**Kick-off memo: locking kitchen tongs**

Home cooks who use non-stick pans want tongs that grip and turn hot food without scratching the coating, and that stay shut in a drawer. Our range has none. We plan 300,000 a year.

**In use**
- They open by themselves to at least 75 mm at the tips.
- Closing them empty takes no more than 5 N at the thumb.
- A firm 40 N squeeze puts at least 12 N on the food and leaves no lasting bend.
- Closed tips meet within 1 mm sideways.
- Surfaces meant for the hand end at least 100 mm from the tips.
- Mass is at most 160 g.

**Locked and stored**
- They fit a drawer space of 310 x 40 x 40 mm.
- The tips stay within 5 mm of each other.
- Working the lock takes no more than 15 N. It survives a 50 N pull.
- The tongs never lock themselves, whichever way up they are held.
- They hang from kitchen rail hooks up to 8 mm thick.

**Environment**
- The tips touch food and pans at 180 °C. The surfaces for the hand bear 100 °C.
- They go through the dishwasher and must not trap wash water.
- Everything near the food meets EU food-contact rules (1935/2004).
- They are held in wet, greasy hands.

**Shop and suppliers**
We are an ordinary housewares maker. In house or close by we have moulding in plastics and rubbers, turning, welding, presses and dies, polishing, wire forming, die casting, heat treatment, plating and an assembly line. Catalogue fasteners, springs and small hardware can be bought in.

## Design

## What the hand and the food ask

The tips must open past 75 mm, and the hand must end 100 mm short of them. I put the tips 219 mm from the pivot and the front of the grips at 107 mm, which leaves 112 mm.

Three load cases size the parts:

- **Squeeze:** 40 N at a thumb rest 85 mm from the pivot. The return spring takes 3.8 N of it, so the food gets (40 - 3.8) x 85/219 = 14 N. A thumb rest at 70 mm would give only (40 - 4.6) x 70/219 = 11.3 N.
- **Locked:** the spring's moment, held at the short tails.
- **Pull:** 50 N on the lock.

## Choices at the main forks

| Question | Option | Result |
|---|---|---|
| Arms | Flat strip, 20 x 1.5 mm, hinged or as one bow | Two weigh 109 g, and beyond the thumb each bends 10 mm under 14 N. Loses. |
| | Channel in 0.8 mm sheet | Bends about 0.2 mm. Chosen. |
| Lock | Ring slid over the arms | Little affected by tolerances, but it runs over the grips and sits where the hand goes. Loses. |
| | Plate pulled out between the tails | Clear of the hand, and its tab is also the hanger. Needs close tolerances. Chosen. |
| Tips | Bare steel | Scratches the coating. Loses. |
| | Silicone over steel | Bears more heat, but needs a full steel core to stay stiff. Loses. |
| | Glass-filled nylon | Stiff in a 3 mm wall. Heat is its limit. Chosen. |

## Two channels, one inside the other

Between thumb and tip the arm carries 14 N x 134 mm = 1,880 N mm. The channel is about 10 mm deep, with a section modulus of about 45 mm³ through the grip's holes, so it sees about 42 MPa. Its edges roll in by only a quarter turn: smooth to the hand, with no gutter for water.

The inner arm is 20 mm wide and the outer 21.8 mm. Their side lobes nest with 0.1 mm a side and share a 3 mm rivet. Each arm swings 12.75° from the centre line, which gives 2 x (219 sin 12.75° - 6) = 85 mm between the tips.

## A spring that fits between the lobes

The inner lobes stand 18.4 mm apart, and the lock plate needs the middle. The coil therefore sits on one side: 1.6 mm wire, 11.2 mm mean diameter, 3.4 turns. With its legs' bending counted, its rate is about 7.6 N mm a degree. It is wound 20° when the tongs are open and 42.3° when shut:

- Shut: 7.6 x 42.3 = 321 N mm, or 3.8 N at the thumb.
- Open: 152 N mm, or 1.8 N, so the arms do not rattle.

The wire sees 32 x 321/(π x 1.6³) = 800 MPa, or about 895 MPa at the coil's inside. Wire of 1.4 mm would see 1,190 MPa before that correction.

## A lock 11 mm from the pivot

Squeezing the arms spreads their tails. Each tail ends in a lip turned in square. Pulling the plate out 9 mm brings two lands between the lips, which the spring presses on with 321/10.7 = 30 N each. Pushing it in brings a 6.8 mm waist there, and the arms open.

The tip is 20 times further from the pivot than the lip, so 0.1 mm at one lip is 2 mm at its tip. Three things follow:

- The pivot holes are 0.1 mm over the shank, so each arm can shift 0.05 mm outward. The lands stand 0.05 mm proud to take this up.
- The lands slope by 1.6°, the arms' angle when shut, so the lips lie flat.
- The lip's edge is held to ±0.07 mm from the pivot holes and each land to ±0.05 mm. Both need gauges.

## A hinge core that does the small jobs

Two identical acetal bushings close round the plate. Together they guide it, stop its stroke with a key in its slot, carry the coil and stop the open arms with a broad heel. That heel keeps the lips 0.4 mm clear of the plate's waist. Each bushing also has a spring finger whose tooth drops 0.75 mm into a notch at either end of the stroke, so the tab cannot slide under its own weight. The fingers are 1.6 mm thick and together let go at about 7 x (1.6/2.1)³ = 3 N. At 2.1 mm they would take 7 N, and with 10 N of friction at the lips the lock would need 17 N.

## Heads and grips that cannot peel

Neither plastic is trusted to stick to steel. Each arm's whole channel runs 16 mm into its head and continues as a hooked tongue, and nylon flows through four holes in the walls. It also covers the steel's back, about 1 mm thick at its thinnest, since bare steel there would scratch the coating. Each grip is held by 23 headed studs through the arm's floor. It stands 5 mm proud, with a lower thumb rest.

The play between the lobes lets the tips stray about 1.3 mm each way, and closer lobes would bind. A tapered tooth at the outer head's tip therefore enters a notch in the inner head. It goes in 1.8 mm with flanks at 30°, so it finds the notch from 0.5 + 1.8 tan 30° = 1.5 mm off, and has 0.5 mm of play each way when shut. The notch is open to the front and the back, so that it rinses out.

## Materials and processes at 300,000 a year

| Piece | Material | Process | What it asks of the shape |
|---|---|---|---|
| Arms | Stainless 304, 0.8 mm | Progressive die | One thickness; inside radii of 0.8 mm or more |
| Heads | PA6-GF30 | Moulded over the arm | Even wall, draft, steel for the mould to shut on |
| Grips | TPE | Moulded on the arm, one mould per width | Flat land round the pad |
| Lock plate | Stainless spring steel 301, 1.2 mm | Progressive die, tumbled | Wide webs, round corners |
| Pull tab | TPE | Moulded over the plate | Parting in the plate's mid-plane |
| Bushings (2) | Acetal | Moulded, no slides | All features along one draw |
| Spring | Stainless spring steel, 302 wire | Wire former | Straight legs, small gap between turns |
| Rivet | Stainless 304 | Cold headed, tail rolled at assembly | Small head, hollow tail |
| Eyelet | Stainless | Bought: DIN 7340 B 10 x 0.4 x 4 | - |

## Order of assembly

1. Brush and clean the arms. Mould the heads first, since nylon runs hotter, then the grips.
2. Sort the lock plates by width, mould the tab on the plate and set the eyelet.
3. Gauge the gap between the lips of a pair of arms, with the tips together, and pick the plate that suits it. Press the bushings together round the plate and slip the spring on.
4. Lay this group in the inner arm. Bring the outer arm over it, winding the spring.
5. Line up the holes with a tapered pin, follow it with the rivet, and roll the tail to a fixed height that leaves 0.1 mm of play.

## Check against the brief

| Target | Verdict |
|---|---|
| No scratched coating | To be tested: the heads' backs, rims and tips are all nylon |
| Opens to 75 mm | Met: 85 mm, and 82 mm at the tooth |
| Closing at most 5 N | Met: 3.8 N shut, its highest |
| 12 N on the food | Met: 14 N |
| No lasting bend at 40 N | Arms met, 42 MPa where 304 yields at 205 MPa or more; joint of head and arm to be tested |
| Tips within 1 mm sideways | Met: 0.5 mm each way, held by the tooth in its notch. It is one more corner to wash. |
| Hand 100 mm from the tips | Met: 112 mm |
| 160 g | Met: about 154 g |
| 310 x 40 x 40 mm locked | Met: about 275 x 35 x 35 mm |
| Locked tips within 5 mm | Met: about 1 mm at nominal sizes and 4.2 mm at the worst corner. Plates taken at random would add 0.12 mm x 20 x 2 = 4.8 mm to the 1 mm. They are therefore sorted by width and picked for each pair of arms, to leave each lip 0 to 0.08 mm of room with the tips together and the pivot's play taken up: 0.08 x 20 x 2 = 3.2 mm, so 4.2 mm in all. The die cuts them in two widths, as drawn and 0.15 mm narrower, so that tight arms find one too. The narrower one isn't in the model yet. |
| Lock at most 15 N | About 3 N with the arms squeezed, to be tested. Pushed in without a squeeze, lip friction makes it 3 + 10 = 13 N while the lands are greasy. **Missed** on degreased tongs, where friction is higher: the lands need a low-friction plating that keeps to those 10 N without grease, to be chosen and tested after many washes. Tight tongs would load the lips by bending the arms, which the sorted plates prevent. |
| 50 N pull | Met in the plate (about 8 MPa), rivet (under 100 MPa) and key (8 MPa): the steels yield above 200 MPa and acetal near 60 MPa. The tab's hold on the plate is to be tested. |
| Never locks itself | Met: the sliding parts weigh about 0.1 N, against the detent |
| 8 mm hook | Met: 9.2 mm hole |
| Wet, greasy hands | To be tested with oiled hands, on the TPE grips and the tab |
| 180 °C and 100 °C | To be tested. PA6 melts near 220 °C, so the margin is thin; heat-stabilised PA66 is the fallback. The TPE needs a heat-resistant grade. |
| Food contact, dishwasher | To be tested, with food-grade compounds |
| No trapped water | Arms met, open channels; hinge to be tested |

Other trade-offs: with the arms half shut, the tab can swing about 6° each way. Prying the locked tips apart with 9 N adds about 180 N at a lip and may set it slightly. That stays open: at the worst corner, 0.04 mm of set at one lip uses up the 0.8 mm left before the tips stand 5 mm apart. The set has to be worked out before release, and the lip stiffened if it is more. The nylon over the steel thickens the heads' flanks to about 7 mm, which cool slowly in the mould and may sink. The tooth stands 2.6 mm out of its head and can mark soft food, and it leaves its notch once the tips are about 2 mm apart.

## A stiff lock after washing

The plating that the table asks for on the lands is not yet in the model that follows. It holds up the release, since the memo's 15 N is missed without it.

design.py (build123d, millimetres) builds the pieces and their assembly, and ends with product, the parts list, where each made piece names the folder of its shop programs. Its other words: bodies: what moves as one, the first standing still; joins: how the copies of a body hold; joints: a tree, each at 0 in the pose drawn; after: joints that move first; holds_by: the pair that keeps a setting, or hand, or load; stops: copies that meet at the end of a range; followers: pushed along until they touch; springs: their two ends; order: each copy with the way it comes from, and how far; show: about six seconds of the product at work; set: formed after fitting; limbs: a latch, tab or flap that bends as part of its piece; yearly: how many are made in a year; spec: the ratings, loads, sizes and flows of such a product; tolerances: datums, sizes and fits that matter, by piece.

FILE: design.py
"""Locking kitchen tongs: two steel channels with nylon heads and soft grips, a spring and a pull lock."""
from functools import cache
from math import asin, atan, cos, degrees, hypot, radians, sin, sqrt, tan

from build123d import *


# Arms, heads and grips: the pivot is the origin, the tip points to -x, the back to +y.
SPREAD, SPREAD_SHUT = 25.5, 3.2  # between the arms' backs, open and with the tips together
OPEN, SHUT = SPREAD / 2, SPREAD_SHUT / 2
SHEET, CORNER_R = 0.8, 2
BACK, TAIL, HEAD_REAR, TIP = 10.8, 9.5, -150, -219
FLOOR = BACK - SHEET
INNER_W, LOBE_GAP, PIVOT_D = 20, 0.1, 3.1
OUTER_W = INNER_W + 2 * (SHEET + LOBE_GAP)
FOLD, LOBE_EDGE, WALL_TOP = 2, -4.5, BACK - CORNER_R
ROLL_R, ROLL_ANGLE = 1.6, 90  # the walls' edges turn in from the hand, and stay open to the sponge
ROLL_X = (-143, -136, -31, -27.5)  # the roll runs in, is whole, and runs out
LOBE = [(-25.5, FOLD, 1.5), (-14.5, LOBE_EDGE, 2), (10.3, LOBE_EDGE, 6), (14.9, 4, 7.5), (TAIL, WALL_TOP, 0)]  # corners: x, y, radius
LIP_R, LIP_L = 1.6, 2.8  # the tail's end turns in square, as a beam that carries the lock plate's push across to the walls
ROOT = HEAD_REAR - 16  # the whole channel runs this far into the head, then its floor goes on as the tongue
WALL_IN_HEAD = 2.8  # the walls keep their depth past the key holes
WALL_END = [(ROOT, 4.2, 1), (ROOT + 5, WALL_IN_HEAD, 3), (HEAD_REAR, WALL_IN_HEAD, 0)]
KEY_D, KEY_HOLES = 1.6, [(-155, 6.4), (-158.5, 6.4)]  # the nylon flows through them
CURVE_R, CURVE_ANGLE, RELIEF = 5, 10, 0.3  # the back turns in at one bend, in a relief between the walls and the tongue's skirts
TONGUE_L, SKIRT_ANGLE, SKIRT_L = 22.5, 80, 2  # the tongue's edges round over into the nylon as skirts
HOOK_W, HOOK_ANGLE, HOOK_L = 7, 45, 2.8  # the tongue's end dives into the nylon

SHANK_W, SCALLOP_R, VAULT_W = 25.5, 10.5, 38
NOTCHES = [(-163.5, SHANK_W / 2), (-177.5, 15), (-190, 14.8), (-201, 12), (-211.5, 7.2)]
HEAD_DRAFT, HEAD_EDGE_R, NOTCH_R = 1.5, 0.7, 1.8
HEAD_AT = Vector(HEAD_REAR - 20, FLOOR, 0)  # the head's own origin
HEAD_DAM = Plane((HEAD_REAR, 0, 0), z_dir=(-1, tan(radians(HEAD_DRAFT)), 0))  # where the nylon ends inside the channel
HEAD_X = [HEAD_REAR + 1 - 14.2 * k for k in range(6)]  # the head's cross-sections
HEAD_BACK = [(12.5, 2.5), (13.1, 4), (11, 6.5), (7.4, 7.8), (1.6, 8.4), (-4.4, 8.6)]  # height, fall to each side; it covers the steel
HEAD_RIM = [(2.6, 1.5), (3.4, 5), (2.8, 7), (0.2, 7), (-3.2, 6.5), (-6.3, 3)]
BOWL = [(7.7, 7.5), (7, 9.3), (5.3, 15), (2.1, 16), (-1.7, 13), (-7.5, 10)]  # height, radius
TOOTH_X, TOOTH_H, TOOTH_W, TOOTH_ANGLE, TOOTH_PLAY = (-218.3, -215.5), 2.2, 1.4, 30, 0.5  # it lines up the tips sideways
TOOTH_MEET = sum(TOOTH_X) / 2 * tan(radians(SHUT))  # the height at which the shut heads meet

GRIP_FROM, GRIP_TO, GRIP_EDGE_R, GRIP_DRAFT = -107, 9, 0.6, 5
GRIP_W, GRIP_END_R, GRIP_CROWN_R = 14, 5, 13
GRIP_CROWN = [(GRIP_FROM - 2, 15.8), (-70, 15.7), (-45, 15.7), (-20, 15.9), (-4, 15.7), (GRIP_TO + 3, 13)]
THUMB_X, THUMB_TOP, THUMB_RAMP, THUMB_R = -85, 13.3, (-76, -67), 25
STUD_X, STUD_PITCH, STUD_PAIRS, STUD_Z = 2.5, 10.5, 11, 5.2  # a row of studs holds down each edge, clear of the spring's legs
STUDS = [(GRIP_FROM + 2.5, 0), *((STUD_X - k * STUD_PITCH, z) for k in range(STUD_PAIRS) for z in (STUD_Z, -STUD_Z))]
STUD_D, STUD_HEAD_D, STUD_HEAD_H = 2.4, 3.8, 1

# Hinge and lock: the rivet is the z axis, the tab points to +x.
RIVET_HEAD_D, RIVET_HEAD_H, RIVET_RIM = 5.2, 1.1, 0.3
PLAY = 0.1
RIVET_GRIP = OUTER_W + PLAY  # set to height over the lobes and bushings, so that the arms swing freely
RIVET_D, RIVET_TAIL_D, RIVET_TAIL_H, RIVET_BORE, RIVET_BORE_L = 3, 4.4, 0.6, 2, 1.8

PLATE_W, NOSE_X, NOSE_R, SLOT_W, SLOT_END = 12.4, -16.3, 7.6, 5.4, -19.5
PLATE_T, STROKE, NOSE_ANGLE = 1.2, 9, 48
LAND, WAIST_W, LIP_ROOM = 3, 6.8, 0.5  # the edges that lock the lips, and the waist that frees them
TAKE_UP = 0.05  # the lands stand this much proud, against the arms' play on the rivet
LIP_BAND, LAND_BAND = 0.07, 0.05  # plus or minus: a lip's edge from the pivot holes, and a land from the slot

# Two like bushings close round the plate and fill the inner arm's width
BUSH_H, BUSH_D, BUSH_BORE, BUSH_CHAMFER = (INNER_W - PLAY) / 2 - SHEET, 8.8, RIVET_D + 2 * PLAY, 0.5
CHEEK, CHEEK_TOP, CHEEK_W = PLATE_T / 2 + PLAY, 1.7, 10.8  # the face that guides the plate
HEEL_X, BRIDGE_X = (7, 10), (-13, -9.2)  # the heel stops the open arms, and the bridge centres the lock between the shut ones
BRIDGE_ROOM = 1.5  # degrees, so that the heads meet first
PEG_D, PEG_Y, PEG_TIGHT = 1.6, 8.2, 0.08
DETENT_X, DETENT_W, DETENT_R, CATCH = -7, 1.6, 0.8, 0.75  # a spring finger, whose tooth drops into notches in the plate's edge
DETENT_Y, DETENT_ROOT = PLATE_W / 2 + 2 * PLAY, 5.5

WIRE, COIL_R, COIL_PITCH, COIL_TURNS = 1.6, 5.6, 1.65, 3
LEG, KNEE_R, KNEE_ANGLE, FOOT = 35, 3.2, 35, 3.5  # each leg slides on a round knee, with its cut end turned up
PRELOAD = 20  # degrees that the spring's legs stand wider apart when free

EYE_X, HANG_D, RING_D = 36.3, 9.2, 10.8
EYELET_D, EYELET_L, EYE_R, TAB_KEY_X, TAB_KEY_D = 10, 4, 7.8, 25, 6
TAB_FRONT, TAB_FRONT_W, TAB_W, TAB_END, TAB_CORNER_R = 18.3, 15, 25, 46.5, 5
TAB_T, TAB_CROWN_R, TAB_EDGE_R = 11, 28, 1.7
DISH_L, DISH_W, DISH_EDGE_R = 14.5, 21, 0.6

# The rear corner of a lip's edge, with the arms open and shut.
LIP = Vector(TAIL + LIP_R, BACK - LIP_R - LIP_L)
LIP_OPEN, LIP_SHUT = LIP.rotate(Axis.Z, -OPEN), LIP.rotate(Axis.Z, -SHUT)
# The coil leans on the back of the bushing. Each leg leaves it at this angle to the centre line, and its knee lies on an arm's floor.
COIL_X, COIL_Z = (WIRE + BUSH_D + PLAY) / 2 - COIL_R, CHEEK_TOP + PLAY + WIRE / 2
KNEE_Y = FLOOR - KNEE_R - WIRE / 2 - COIL_X * sin(radians(OPEN))
LEG_ANGLE = OPEN + degrees(asin(KNEE_Y / hypot(COIL_R - KNEE_R, LEG)) - atan((COIL_R - KNEE_R) / LEG))
WRAP = 360 * COIL_TURNS + 180 - 2 * LEG_ANGLE


def level(y):
    """The plane of an arm at height y, with its sketch in x and -z."""
    return Plane((0, y, 0), x_dir=(1, 0, 0), z_dir=(0, 1, 0))


def across(x):
    """The cross-section of an arm at x, with its sketch in -z and y."""
    return Plane((x, 0, 0), x_dir=(0, 0, -1), z_dir=(1, 0, 0))


def both_sides(half):
    """Corners (x, y, radius) of one side, then of the other."""
    return half + [(x, -y, r) for x, y, r in reversed(half)]


def rounded(corners):
    """A face with these corners (x, y, radius)."""
    with BuildSketch() as shape:
        Polygon([(x, y) for x, y, _ in corners], align=None)
        for x, y, r in corners:
            if r:
                fillet(shape.vertices().sort_by_distance((x, y, 0))[0], r)
    return shape.sketch


def vault(rows):
    """A body with an arched top, through the head's cross-sections."""
    half, foot = VAULT_W / 2, -20
    with BuildPart() as body:
        for x, (top, fall) in zip(HEAD_X, rows):
            with BuildSketch(across(x)):
                with BuildLine():
                    arch = ThreePointArc((-half, top - fall), (0, top), (half, top - fall))
                    Polyline(arch @ 1, (half + 2, foot), (-half - 2, foot), arch @ 0)
                make_face()
        loft()
    return body.part


def channel_form(width, foot=-8):
    """The solid that an arm's floor and walls wrap."""
    with BuildPart() as form:
        with BuildSketch(across(ROOT)):
            add(rounded([(width / 2, foot, 0), (width / 2, BACK, CORNER_R), (-width / 2, BACK, CORNER_R), (-width / 2, foot, 0)]))
        extrude(amount=TAIL + 5 - ROOT)
    return form.part


def tongue_line(inset=0):
    """The tongue from the side: the root, the bend, the long straight, the knee and the hook."""
    with BuildLine():
        root = PolarLine((ROOT, BACK - inset), RELIEF, 180)
        curve = JernArc(root @ 1, root % 1, CURVE_R - inset, CURVE_ANGLE)
        nose = PolarLine(curve @ 1, TONGUE_L, 180 + CURVE_ANGLE)
        knee = JernArc(nose @ 1, nose % 1, CORNER_R - inset, HOOK_ANGLE)
        hook = PolarLine(knee @ 1, HOOK_L, 180 + CURVE_ANGLE + HOOK_ANGLE)
    return [root, curve, nose, knee, hook]


def tongue_edge(width):
    """One edge of the tongue's flat back: at its root, past the bend, and at the knee."""
    nose, flat = tongue_line()[2], Vector(0, 0, width / 2 - CORNER_R)
    return [Vector(ROOT, BACK) + flat, nose @ 0 + flat, nose @ 1 + Vector(0, 0, HOOK_W / 2)]


def tongue_form(width, inset=0):
    """The solid under the tongue's back, or with an inset of one sheet under its inner face."""
    line = tongue_line(inset)
    end = line[-1] @ 1
    with BuildPart() as form:
        with BuildSketch():
            with BuildLine():
                add(line)
                Polyline(end, end + (line[-1] % 1).rotate(Axis.Z, 90) * (CORNER_R - inset), (ROOT, WALL_TOP - 2), line[0] @ 0)
            make_face()
        extrude(amount=width, both=True)
        with BuildSketch(level(0)):
            add(rounded(both_sides([*((p.X, p.Z, 0) for p in tongue_edge(width)), (TIP, HOOK_W / 2, 0)])))
        extrude(amount=BACK, mode=Mode.INTERSECT)
    return form.part


def curl(radius, angle, leg=0):
    """The section of a bent edge: it starts on +x of the bend's centre, turns clockwise and runs on straight."""
    with BuildSketch() as section:
        with BuildLine():
            outside, inside = (CenterArc((0, 0), r, 0, -angle) for r in (radius, radius - SHEET))
            Line(outside @ 0, inside @ 0)
            Line(outside @ 1, inside @ 1)
        make_face()
        if leg:
            with Locations(Location(inside @ 1, -angle)):
                Rectangle(SHEET, leg, align=(Align.MIN, Align.MAX))
    return section.sketch


def rolled_edge(width):
    centre = (width / 2 - ROLL_R, FOLD)
    with BuildPart() as edge:
        with BuildSketch(across(ROLL_X[1])), Locations(centre):
            add(curl(ROLL_R, ROLL_ANGLE))
        extrude(amount=ROLL_X[2] - ROLL_X[1])
        for start, whole in (ROLL_X[:2], ROLL_X[:1:-1]):
            for share in (0.1, 0.4, 0.7, 1):
                with BuildSketch(across(start + share * (whole - start))), Locations(centre):
                    add(curl(ROLL_R, ROLL_ANGLE * share))
            loft()
    return edge.part


def skirts(width):
    """The turned-down edges of the tongue."""
    _, start, end = tongue_edge(width)
    run, down = (end - start).normalized(), Vector(0, -1).rotate(Axis.Z, CURVE_ANGLE)
    with BuildPart() as skirt:
        with BuildSketch(Plane(start + run * RELIEF + down * CORNER_R, x_dir=-down, z_dir=run)):
            add(curl(CORNER_R, SKIRT_ANGLE, SKIRT_L))
        extrude(amount=(end - start).length - 2 * RELIEF)
        mirror(about=Plane.XY)
    return skirt.part


def saddle(width):
    """The nylon that fills the tongue and its reliefs, up to the middle of the sheet."""
    r, deep = CORNER_R - SHEET / 2, 3.2
    with BuildPart() as filling:
        for p in tongue_edge(width):
            half, top = p.Z + r * tan(radians(SKIRT_ANGLE / 2)), p.Y - SHEET / 2
            foot = half + deep / tan(radians(SKIRT_ANGLE))
            with BuildSketch(across(p.X)):
                add(rounded([(foot, top - deep, 0), (half, top, r), (-half, top, r), (-foot, top - deep, 0)]))
        loft(ruled=True)
    return filling.part


@cache
def make_arm(width):
    with BuildPart() as arm:
        add(channel_form(width))
        offset(amount=-SHEET, openings=[*arm.faces().filter_by(Axis.X), arm.faces().sort_by(Axis.Y)[0]])
        with BuildSketch():
            add(rounded([*WALL_END, (ROLL_X[0], FOLD, 0), *LOBE, (TAIL, BACK, 0), (ROOT, BACK, 0)]))
            Circle(PIVOT_D / 2, mode=Mode.SUBTRACT)
            with Locations(KEY_HOLES):
                Circle(KEY_D / 2, mode=Mode.SUBTRACT)
        extrude(amount=width, both=True, mode=Mode.INTERSECT)
        with BuildSketch(level(FLOOR)), Locations(STUDS):
            Circle(STUD_D / 2)
        extrude(amount=SHEET, mode=Mode.SUBTRACT)
        with BuildSketch(), Locations((TAIL, BACK - LIP_R)):
            add(curl(LIP_R, 90, LIP_L), rotation=90)
        extrude(amount=width / 2 - CORNER_R, both=True)
        add(tongue_form(width) - tongue_form(width, SHEET))
        add(skirts(width))
        add([rolled_edge(width), rolled_edge(width).mirror(Plane.XY)])
    return arm.part


def make_outer_arm():
    return make_arm(OUTER_W)


def make_inner_arm():
    return make_arm(INNER_W)


def bowl():
    """The hollow that faces the food."""
    with BuildPart() as hollow:
        for x, (top, radius) in zip(HEAD_X, BOWL):
            with BuildSketch(across(x)), Locations((0, top - radius)), Locations(Rot(0, 0, -90)):
                Circle(radius)
        loft()
    return hollow.part


@cache
def head_crown():
    """The head's back and scalloped sides, before its underside is shaped."""
    foot = -6.5
    with BuildPart() as crown:
        with BuildSketch(level(foot)) as plan:
            with BuildLine():
                Polyline((HEAD_REAR, 0), (HEAD_REAR, SHANK_W / 2), NOTCHES[0])
                for a, b in zip(NOTCHES, NOTCHES[1:]):
                    RadiusArc(a, b, -SCALLOP_R)
                mirror(about=Plane.XZ)
                x, half = NOTCHES[-1]
                ThreePointArc((x, half), (TIP, 0), (x, -half))
            make_face()
            fillet([v for v in plan.vertices() if abs(v.Y) > 1], NOTCH_R)
        extrude(amount=BACK - foot + 3, taper=HEAD_DRAFT)
        add(vault(HEAD_BACK), mode=Mode.INTERSECT)
        fillet(crown.faces().sort_by(Axis.Y)[-1].edges(), HEAD_EDGE_R)
    return crown.part


def tip_tooth():
    """The tapered tooth at the outer head's tip, rooted in the nylon."""
    root, crest, half = TOOTH_MEET + 1.25, TOOTH_MEET - TOOTH_H, TOOTH_W / 2
    wide = half + (root - crest) * tan(radians(TOOTH_ANGLE))
    with BuildPart() as tooth:
        with BuildSketch(across(TOOTH_X[0])):
            add(rounded([(-wide, root, 0), (-half, crest, 0.5), (half, crest, 0.5), (wide, root, 0)]))
        extrude(amount=TOOTH_X[1] - TOOTH_X[0])
    return tooth.part


def tip_notch():
    """The room for the tooth in the inner head, open to the front and the back."""
    foot, top, half = TOOTH_MEET - 1, TOOTH_MEET + TOOTH_H, TOOTH_W / 2 + TOOTH_PLAY
    wide = half + (top - foot) * tan(radians(TOOTH_ANGLE))
    with BuildPart() as notch:
        with BuildSketch(across(TOOTH_X[0] - 2)):
            add(rounded([(-wide, foot, 0), (wide, foot, 0), (half, top, 0), (half, top + 5, 0), (-half, top + 5, 0), (-half, top, 0)]))
        extrude(amount=TOOTH_X[1] - TOOTH_X[0] + 2.4)
    return notch.part


def make_head(width):
    with BuildPart() as head, Locations(-HEAD_AT):
        add(head_crown())
        add(tongue_form(width, SHEET))
        add(saddle(width))
        add(channel_form(width, 0).split(HEAD_DAM))
        for room in (vault(HEAD_RIM), bowl(), make_arm(width)):
            add(room, mode=Mode.SUBTRACT)
        if width == OUTER_W:
            add(tip_tooth())
        else:
            add(tip_notch(), mode=Mode.SUBTRACT)
    return head.part


def make_outer_head():
    return make_head(OUTER_W)


def make_inner_head():
    return make_head(INNER_W)


@cache
def make_grip():
    with BuildPart() as grip:
        with BuildSketch(level(BACK)), Locations(((GRIP_FROM + GRIP_TO) / 2, 0)):
            RectangleRounded(GRIP_TO - GRIP_FROM, GRIP_W, GRIP_END_R)
        extrude(amount=6, taper=GRIP_DRAFT)
        with BuildLine():
            ridge = Spline(GRIP_CROWN)
        with BuildSketch(Plane(ridge @ 0, x_dir=(0, 0, -1), z_dir=ridge % 0)), Locations((0, -GRIP_CROWN_R)):
            Circle(GRIP_CROWN_R)
        sweep(path=ridge, mode=Mode.INTERSECT)
        with BuildSketch():
            top = GRIP_CROWN[0][1] + 0.5
            add(rounded([(GRIP_FROM - 1, THUMB_TOP, 0), (THUMB_RAMP[0], THUMB_TOP, THUMB_R), (THUMB_RAMP[1], top, 0), (GRIP_FROM - 1, top, 0)]))
        extrude(amount=GRIP_W, both=True, mode=Mode.SUBTRACT)
        sides = [f for f in grip.faces() if abs(f.normal_at().Y) < 0.2]
        fillet([e for f in sides for e in f.edges() if e.bounding_box().min.Y > BACK + 1], GRIP_EDGE_R)
        with BuildSketch(level(BACK)), Locations(STUDS):
            Circle(STUD_D / 2)
        extrude(amount=-SHEET)
        with BuildSketch(level(FLOOR)), Locations(STUDS):
            Circle(STUD_HEAD_D / 2)
        extrude(amount=-STUD_HEAD_H, taper=10)
    return grip.part


def make_outer_grip():
    return make_grip()


def plate_outline():
    """Eye, neck, waist, the lands on which the shut lips lie flat, the detent's two notches, and the round nose."""
    side, waist, r = PLATE_W / 2, WAIST_W / 2, PLATE_T / 2
    locked, slope = LIP_SHUT + Vector(-STROKE, TAKE_UP), tan(radians(SHUT))
    step, waist_end = locked + Vector(LAND, -LAND * slope), LIP_OPEN.X + LIP_ROOM
    deep, apex = CATCH + DETENT_R * (sqrt(2) - 1), NOSE_X - NOSE_R / cos(radians(NOSE_ANGLE))
    half = [(EYE_X + EYE_R, 1.25 * EYE_R, EYE_R), (TAB_KEY_X + 2, side, 5), (waist_end + r, side, r), (waist_end, waist, 1),
            (step.X + step.Y - waist, waist, 2), (step.X, step.Y, 3), (locked.X - (side - locked.Y) / slope, side, 0)]
    for x in (DETENT_X, DETENT_X - STROKE):
        half += [(x + deep, side, r), (x, side - deep, r), (x - deep, side, r)]
    corners = both_sides([*half, (apex + side * tan(radians(NOSE_ANGLE)), side, 2)])
    corners.insert(len(corners) // 2, (apex, 0, NOSE_R))
    return corners


@cache
def make_lock_plate():
    with BuildPart() as plate:
        with BuildSketch():
            add(rounded(plate_outline()))
            with Locations(((SLOT_END + SLOT_W / 2) / 2, 0)):
                SlotOverall(SLOT_W / 2 - SLOT_END, SLOT_W, mode=Mode.SUBTRACT)
            for x, size in ((TAB_KEY_X, TAB_KEY_D), (EYE_X, EYELET_D + PLAY)):
                with Locations((x, 0)):
                    Circle(size / 2, mode=Mode.SUBTRACT)
        extrude(amount=PLATE_T / 2, both=True)
    return plate.part


def eyelet_section():
    """A thin tube with both rims rolled outward, with the radius along x and the axis along y."""
    r, wall = (RING_D - HANG_D) / 2, (EYELET_D - HANG_D) / 2
    with BuildSketch() as section:
        for inset, mode in ((0, Mode.ADD), (wall, Mode.SUBTRACT)):
            add(rounded(both_sides([(RING_D / 2 + inset, EYELET_L / 2 - inset, 0), (HANG_D / 2 + inset, EYELET_L / 2 - inset, r - inset)])), mode=mode)
    return section.sketch


def make_eyelet():
    with BuildPart() as eyelet:
        with BuildSketch(Plane.XZ):
            add(eyelet_section())
        revolve()
    return eyelet.part

@cache
def tab_body():
    with BuildPart() as tab:
        with BuildSketch() as plan:
            with BuildLine():
                end = ThreePointArc((EYE_X, -TAB_W / 2), (TAB_END, 0), (EYE_X, TAB_W / 2))
                Polyline(end @ 1, (TAB_FRONT, TAB_FRONT_W / 2), (TAB_FRONT, -TAB_FRONT_W / 2), end @ 0)
            make_face()
            fillet(plan.vertices().group_by(Axis.X)[-1], TAB_CORNER_R)
            fillet(plan.vertices().group_by(Axis.X)[0], TAB_EDGE_R + 0.3)
        extrude(amount=TAB_T / 2 + 1, taper=2)
        with BuildSketch(Plane.YZ), Locations((0, TAB_T / 2 - TAB_CROWN_R)):
            Circle(TAB_CROWN_R)
        extrude(amount=TAB_END + 1, mode=Mode.INTERSECT)
        fillet(tab.faces().sort_by(Axis.Z)[-1].edges(), TAB_EDGE_R)
        with BuildSketch(Plane.XY.offset((EYELET_L - EYELET_D + HANG_D) / 2)), Locations((EYE_X, 0)):
            Circle(RING_D / 2)
        with BuildSketch(Plane.XY.offset(TAB_T / 2 + 0.1)), Locations((EYE_X, 0)):
            Ellipse(DISH_L / 2, DISH_W / 2)
        loft(mode=Mode.SUBTRACT)
        fillet(tab.faces().filter_by(GeomType.CYLINDER).sort_by(SortBy.AREA)[-1].inner_wires()[0].edges(), DISH_EDGE_R)
        with Locations((EYE_X, 0)):
            Cylinder((EYELET_D + PLAY) / 2, TAB_T, mode=Mode.SUBTRACT)
        mirror(about=Plane.XY)
    return tab.part


def make_pull_tab():
    with BuildPart() as tab:
        add(tab_body())
        add(make_lock_plate(), mode=Mode.SUBTRACT)
    return tab.part


def on_floor(x, angle):
    """The corner at x that touches the floor of an arm which stands at this angle."""
    return x, FLOOR / cos(radians(angle)) - x * tan(radians(angle))


def detent_outline():
    """The spring finger, from its root under the heel to its tooth."""
    tip, tooth, back, r = DETENT_X - DETENT_R, PLATE_W / 2 - CATCH, DETENT_Y + DETENT_W, DETENT_R - 0.02
    return [(HEEL_X[1], DETENT_Y, 0), (HEEL_X[1], back - 1, 0), (HEEL_X[0], back, 0), (tip, back, 1),
            (tip, tooth, r), (DETENT_X + DETENT_R, tooth, r), (DETENT_X + DETENT_R, DETENT_Y, 0)]

@cache
def make_bushing():
    """A cheek beside the plate, with the bridge, the key that ends the stroke both ways, the detent, the heel and the spring's arbor."""
    key_end, peg_x, slit = SLOT_END + STROKE, sum(BRIDGE_X) / 2, DETENT_Y - CHEEK_W / 2
    bridge = [(*on_floor(x, SHUT - BRIDGE_ROOM), 0.6) for x in BRIDGE_X]
    cheek = [*bridge, (BRIDGE_X[1], BUSH_D / 2, 0.5), (DETENT_X + 2, BUSH_D / 2, 1), (DETENT_X + 4, CHEEK_W / 2, 1), (HEEL_X[1], CHEEK_W / 2, 0)]
    with BuildPart() as bushing:
        with BuildSketch():
            add(rounded(both_sides(bridge)))
            with Locations((peg_x, 0)):
                Rectangle(PLATE_W, PLATE_W + 2 * PLAY, mode=Mode.SUBTRACT)
            with Locations(((key_end + SLOT_W / 2) / 2, 0)):
                SlotOverall(SLOT_W / 2 - key_end, SLOT_W - 2 * PLAY)
        extrude(amount=CHEEK)
        with BuildSketch(Plane.XY.offset(CHEEK)):
            add(rounded(both_sides(cheek)))
            with Locations((DETENT_ROOT - slit / 2, DETENT_Y - slit / 2)):
                Rectangle(HEEL_X[1] - DETENT_ROOT + slit / 2, 2 * slit, align=(Align.MIN, Align.CENTER))
                Circle(slit / 2, mode=Mode.SUBTRACT)
        extrude(amount=CHEEK_TOP - CHEEK)
        with BuildSketch():
            add(rounded(detent_outline()))
        extrude(amount=CHEEK_TOP, both=True)
        with BuildSketch(Plane.XY.offset(CHEEK_TOP)):
            add(rounded(both_sides([(*on_floor(x, OPEN), 0) for x in HEEL_X])))
        extrude(amount=BUSH_H - CHEEK_TOP)
        fillet(bushing.faces().sort_by(Axis.Z)[-1].edges().sort_by(SortBy.LENGTH)[:2], CORNER_R - SHEET)
        with BuildSketch(Plane.XY.offset(CHEEK_TOP)):
            Circle(BUSH_D / 2)
        extrude(amount=BUSH_H - CHEEK_TOP, taper=0.5)
        with Locations((0, 0, BUSH_H)):
            CounterSinkHole(BUSH_BORE / 2, BUSH_BORE / 2 + BUSH_CHAMFER)
        with Locations((peg_x, PEG_Y)):
            Cylinder((PEG_D + PEG_TIGHT) / 2, CHEEK_TOP - PLAY, align=(Align.CENTER, Align.CENTER, Align.MAX))
        with Locations((peg_x, -PEG_Y)):
            Hole(PEG_D / 2)
    return bushing.part


def rivet_dome():
    return TangentArc((0, RIVET_GRIP / 2 + RIVET_HEAD_H), (RIVET_HEAD_D / 2, RIVET_GRIP / 2 + RIVET_RIM), tangent=(1, 0))


def make_rivet():
    top, r, bore = RIVET_GRIP / 2, RIVET_D / 2, RIVET_BORE / 2
    with BuildPart() as rivet:
        with BuildSketch(Plane.XZ):
            with BuildLine():
                dome = rivet_dome()
                Polyline(dome @ 1, (RIVET_HEAD_D / 2, top), (r, top), (r, -top), (RIVET_TAIL_D / 2, -top))
                roll = ThreePointArc((RIVET_TAIL_D / 2, -top), ((RIVET_TAIL_D / 2 + bore) / 2, -top - RIVET_TAIL_H), (bore, -top))
                Polyline(roll @ 1, (bore, RIVET_BORE_L - top), (0, RIVET_BORE_L - top), dome @ 0)
            make_face()
        revolve()
    return rivet.part


@cache
def spring_path():
    """From the tip on the inner arm, round the bushing, to the tip on the outer arm."""
    with BuildLine() as path:
        coil = Helix(COIL_PITCH, COIL_PITCH * WRAP / 360, COIL_R, mode=Mode.PRIVATE).moved(Pos(COIL_X, 0, COIL_Z) * Rot(0, 0, LEG_ANGLE - 90))
        add(coil)
        for end, side in ((coil @ 0, 1), (coil @ 1, -1)):
            leg = PolarLine(end, LEG, 180 + side * LEG_ANGLE)
            knee = JernArc(leg @ 1, leg % 1, KNEE_R, -side * KNEE_ANGLE)
            PolarLine(knee @ 1, FOOT, 180 + side * (LEG_ANGLE - KNEE_ANGLE))
    return path.wire()


def make_spring():
    path = spring_path()
    with BuildPart() as spring:
        with BuildSketch(Plane(path @ 0, z_dir=path % 0)):
            Circle(WIRE / 2)
        sweep(path=path, is_frenet=True)
    return spring.part


LEAN = 1.7
POSE = Pos(0, 0, RIVET_GRIP / 2 + RIVET_TAIL_H + 0.05) * Rot(0, LEAN, 0)
OUTER, INNER = POSE * Rot(0, 0, -OPEN), POSE * Rot(0, 0, OPEN) * Rot(180, 0, 0)


def at(point):
    return list((POSE * Pos(point)).position)


def way(direction):
    return list(Vector(direction).rotate(Axis.Y, LEAN))


if __name__ == "__main__":
    assembly = Compound(children=[
        OUTER * make_outer_arm(),  # Outer arm-1
        INNER * make_inner_arm(),  # Inner arm-1
        OUTER * Pos(HEAD_AT) * make_outer_head(),  # Outer head-1
        INNER * Pos(HEAD_AT) * make_inner_head(),  # Inner head-1
        OUTER * make_outer_grip(),  # Outer grip-1
        INNER * make_grip(),  # Grip-1
        POSE * make_lock_plate(),  # Lock plate-1
        POSE * make_pull_tab(),  # Pull tab-1
        POSE * Pos(EYE_X, 0, 0) * make_eyelet(),  # Eyelet-1
        *[POSE * Rot(flip, 0, 0) * make_bushing() for flip in (0, 180)],  # Bushing
        POSE * make_spring(),  # Spring-1
        POSE * make_rivet(),  # Rivet-1
    ])

SWING = OPEN - SHUT
STEEL = "stainless steel 304"
SPRING_STEEL = "stainless spring steel 301"  # the plate is 301 strip, and the spring is 302 wire
NYLON = "PA6-GF30"
RUBBER = "TPE"
ACETAL = "acetal (POM)"
DETENTS = [("upper detent", "Bushing-1", 1), ("lower detent", "Bushing-2", -1)]
product = {
    "name": "Locking kitchen tongs",
    "yearly": 300000,
    "pieces": {
        "Outer arm": {"folder": "outer_arm", "material": STEEL, "finish": "brushed stainless steel"},
        "Inner arm": {"folder": "inner_arm", "material": STEEL, "finish": "brushed stainless steel"},
        "Outer head": {"folder": "outer_head", "material": NYLON, "finish": "black plastic"},
        "Inner head": {"folder": "inner_head", "material": NYLON, "finish": "black plastic"},
        "Outer grip": {"folder": "outer_grip", "material": RUBBER, "finish": "black rubber"},
        "Grip": {"folder": "grip", "material": RUBBER, "finish": "black rubber"},
        "Lock plate": {"folder": "lock_plate", "material": SPRING_STEEL, "finish": "stainless steel"},
        "Pull tab": {"folder": "pull_tab", "material": RUBBER, "finish": "black rubber"},
        "Eyelet": {"bought": "tubular rivet DIN 7340 B 10 x 0.4 x 4, stainless", "material": STEEL, "finish": "stainless steel", "grams": 0.5, "set": True},
        "Bushing": {"folder": "bushing", "material": ACETAL, "finish": "black plastic"},
        "Spring": {"folder": "spring", "material": SPRING_STEEL, "finish": "stainless steel"},
        "Rivet": {"folder": "rivet", "material": STEEL, "finish": "stainless steel", "set": True},
    },
    "bodies": {
        "pivot": ["Rivet-1", "Bushing-1", "Bushing-2", "Spring-1"],  # the bushings turn freely on the rivet
        "outer": ["Outer arm-1", "Outer head-1", "Outer grip-1"],
        "inner": ["Inner arm-1", "Inner head-1", "Grip-1"],
        "lock": ["Lock plate-1", "Pull tab-1", "Eyelet-1"],
    },
    "joins": [
        ["Outer head-1", "Outer arm-1", "overmould"], ["Inner head-1", "Inner arm-1", "overmould"],
        ["Outer grip-1", "Outer arm-1", "overmould"], ["Grip-1", "Inner arm-1", "overmould"],
        ["Pull tab-1", "Lock plate-1", "overmould"], ["Eyelet-1", "Pull tab-1", "stake"], ["Bushing-1", "Bushing-2", "press"],
    ],
    "joints": [
        # Each arm swings from the bushings' heel to their bridge. The heads meet when both arms stand at SWING.
        {"name": "outer arm", "type": "hinge", "on": "pivot", "moves": "outer", "at": at((0, 0, 0)), "axis": way((0, 0, 1)), "range": [0, SWING + BRIDGE_ROOM]},
        {"name": "inner arm", "type": "hinge", "on": "pivot", "moves": "inner", "at": at((0, 0, 0)), "axis": way((0, 0, -1)), "range": [0, SWING + BRIDGE_ROOM]},
        {"name": "lock", "type": "slide", "on": "pivot", "moves": "lock", "at": at((0, 0, 0)), "axis": way((1, 0, 0)), "range": [0, STROKE],
         "after": {"outer arm": SWING, "inner arm": SWING}, "holds_by": ["Lock plate-1", "Bushing-1"]},
    ],
    "limbs": [{"name": name, "of": copy, "at": at((DETENT_ROOT, side * (DETENT_Y + DETENT_W / 2), 0)), "axis": way((0, 0, -side)), "range": [0, 3.6],
               "box": [[DETENT_X - 1.5, CHEEK_W / 2 + 0.03, -2], [DETENT_ROOT - 0.6, FLOOR, 2]]} for name, copy, side in DETENTS],
    "followers": [{"joint": name, "between": [name, "Lock plate-1"], "toward": -1} for name, _, _ in DETENTS],
    "stops": [
        *({"joint": joint, "at": end, "between": [arm, "Bushing-1"]}
          for joint, arm in (("outer arm", "Outer arm-1"), ("inner arm", "Inner arm-1")) for end in (0, SWING + BRIDGE_ROOM)),
        *({"joint": "lock", "at": end, "between": ["Lock plate-1", "Bushing-1"]} for end in (0, STROKE)),
    ],
    "springs": [{"copy": "Spring-1", "from": ["inner", at(spring_path() @ 0)], "to": ["outer", at(spring_path() @ 1)]}],
    "order": [
        # Heads, grips and tab are not slid on: each is moulded where it sits, the hotter nylon first
        {"put": ["Inner arm-1"]},
        *({"put": [copy], "from": way((0, -1, 0)), "travel": 30} for copy in ("Inner head-1", "Grip-1")),
        {"group": "outer", "steps": [{"put": ["Outer arm-1"]}, *({"put": [copy], "from": way((0, 1, 0)), "travel": 30} for copy in ("Outer head-1", "Outer grip-1"))]},
        {"group": "lock", "steps": [
            {"put": ["Lock plate-1"]},
            {"put": ["Pull tab-1"], "from": way((1, 0, 0)), "travel": 30},
            {"put": ["Eyelet-1"], "from": way((0, 0, 1)), "travel": 15},
            {"put": ["Bushing-2"], "from": way((0, 0, -1)), "travel": 15},
            *({"put": [copy], "from": way((0, 0, 1)), "travel": 15} for copy in ("Bushing-1", "Spring-1")),
        ]},
        {"put": ["@lock"], "from": way((0, 1, 0)), "travel": 40},
        {"put": ["@outer"], "from": way((0, 1, 0)), "travel": 40},  # on its way in it winds the spring by PRELOAD
        {"put": ["Rivet-1"], "from": way((0, 0, 1)), "travel": 30},  # it follows a tapered pilot pin that lines up the holes
    ],
    "spec": {"size": [260, None, 35], "grams": 152, "loads": [
        # The first two act together, with food between the heads and the hand spread over both grips
        {"on": "Outer grip-1", "newtons": 40, "way": way(Vector(0, -1).rotate(Axis.Z, -OPEN)), "at": list((OUTER * Pos(THUMB_X, THUMB_TOP)).position)},
        {"on": "Outer head-1", "newtons": 15, "way": way(Vector(0, 1).rotate(Axis.Z, -OPEN)), "at": list((OUTER * Pos(NOTCHES[-1][0], -4)).position)},
        {"on": "Pull tab-1", "newtons": 50, "way": way((1, 0, 0)), "at": at((TAB_END, 0, 0))},
    ]},
    "tolerances": {  # lips and lands set the locked tips' gap
        **{arm: {"datums": [[THUMB_X, WALL_TOP - 1, width / 2], [0, -PIVOT_D / 2, (width - SHEET) / 2], [THUMB_X, BACK, 0]],
                 "features": [{"at": [LIP.X - SHEET / 2, LIP.Y, 0], "place": LIP_BAND}]} for arm, width in (("Outer arm", OUTER_W), ("Inner arm", INNER_W))},
        "Lock plate": {"features": [{"at": [LIP_SHUT.X - STROKE, side * (LIP_SHUT.Y + TAKE_UP), 0], "place": LAND_BAND} for side in (1, -1)]},
    },
    "show": [
        {"move": {"outer arm": SWING, "inner arm": SWING}, "seconds": 0.9},
        {"move": {"outer arm": 0, "inner arm": 0}, "seconds": 0.7},
        {"move": {"outer arm": SWING, "inner arm": SWING}, "seconds": 0.9},
        {"move": {"lock": STROKE}, "seconds": 1.3},
        {"move": {"lock": 0}, "seconds": 1.3},
        {"move": {"outer arm": 0, "inner arm": 0}, "seconds": 0.9},
    ],
}
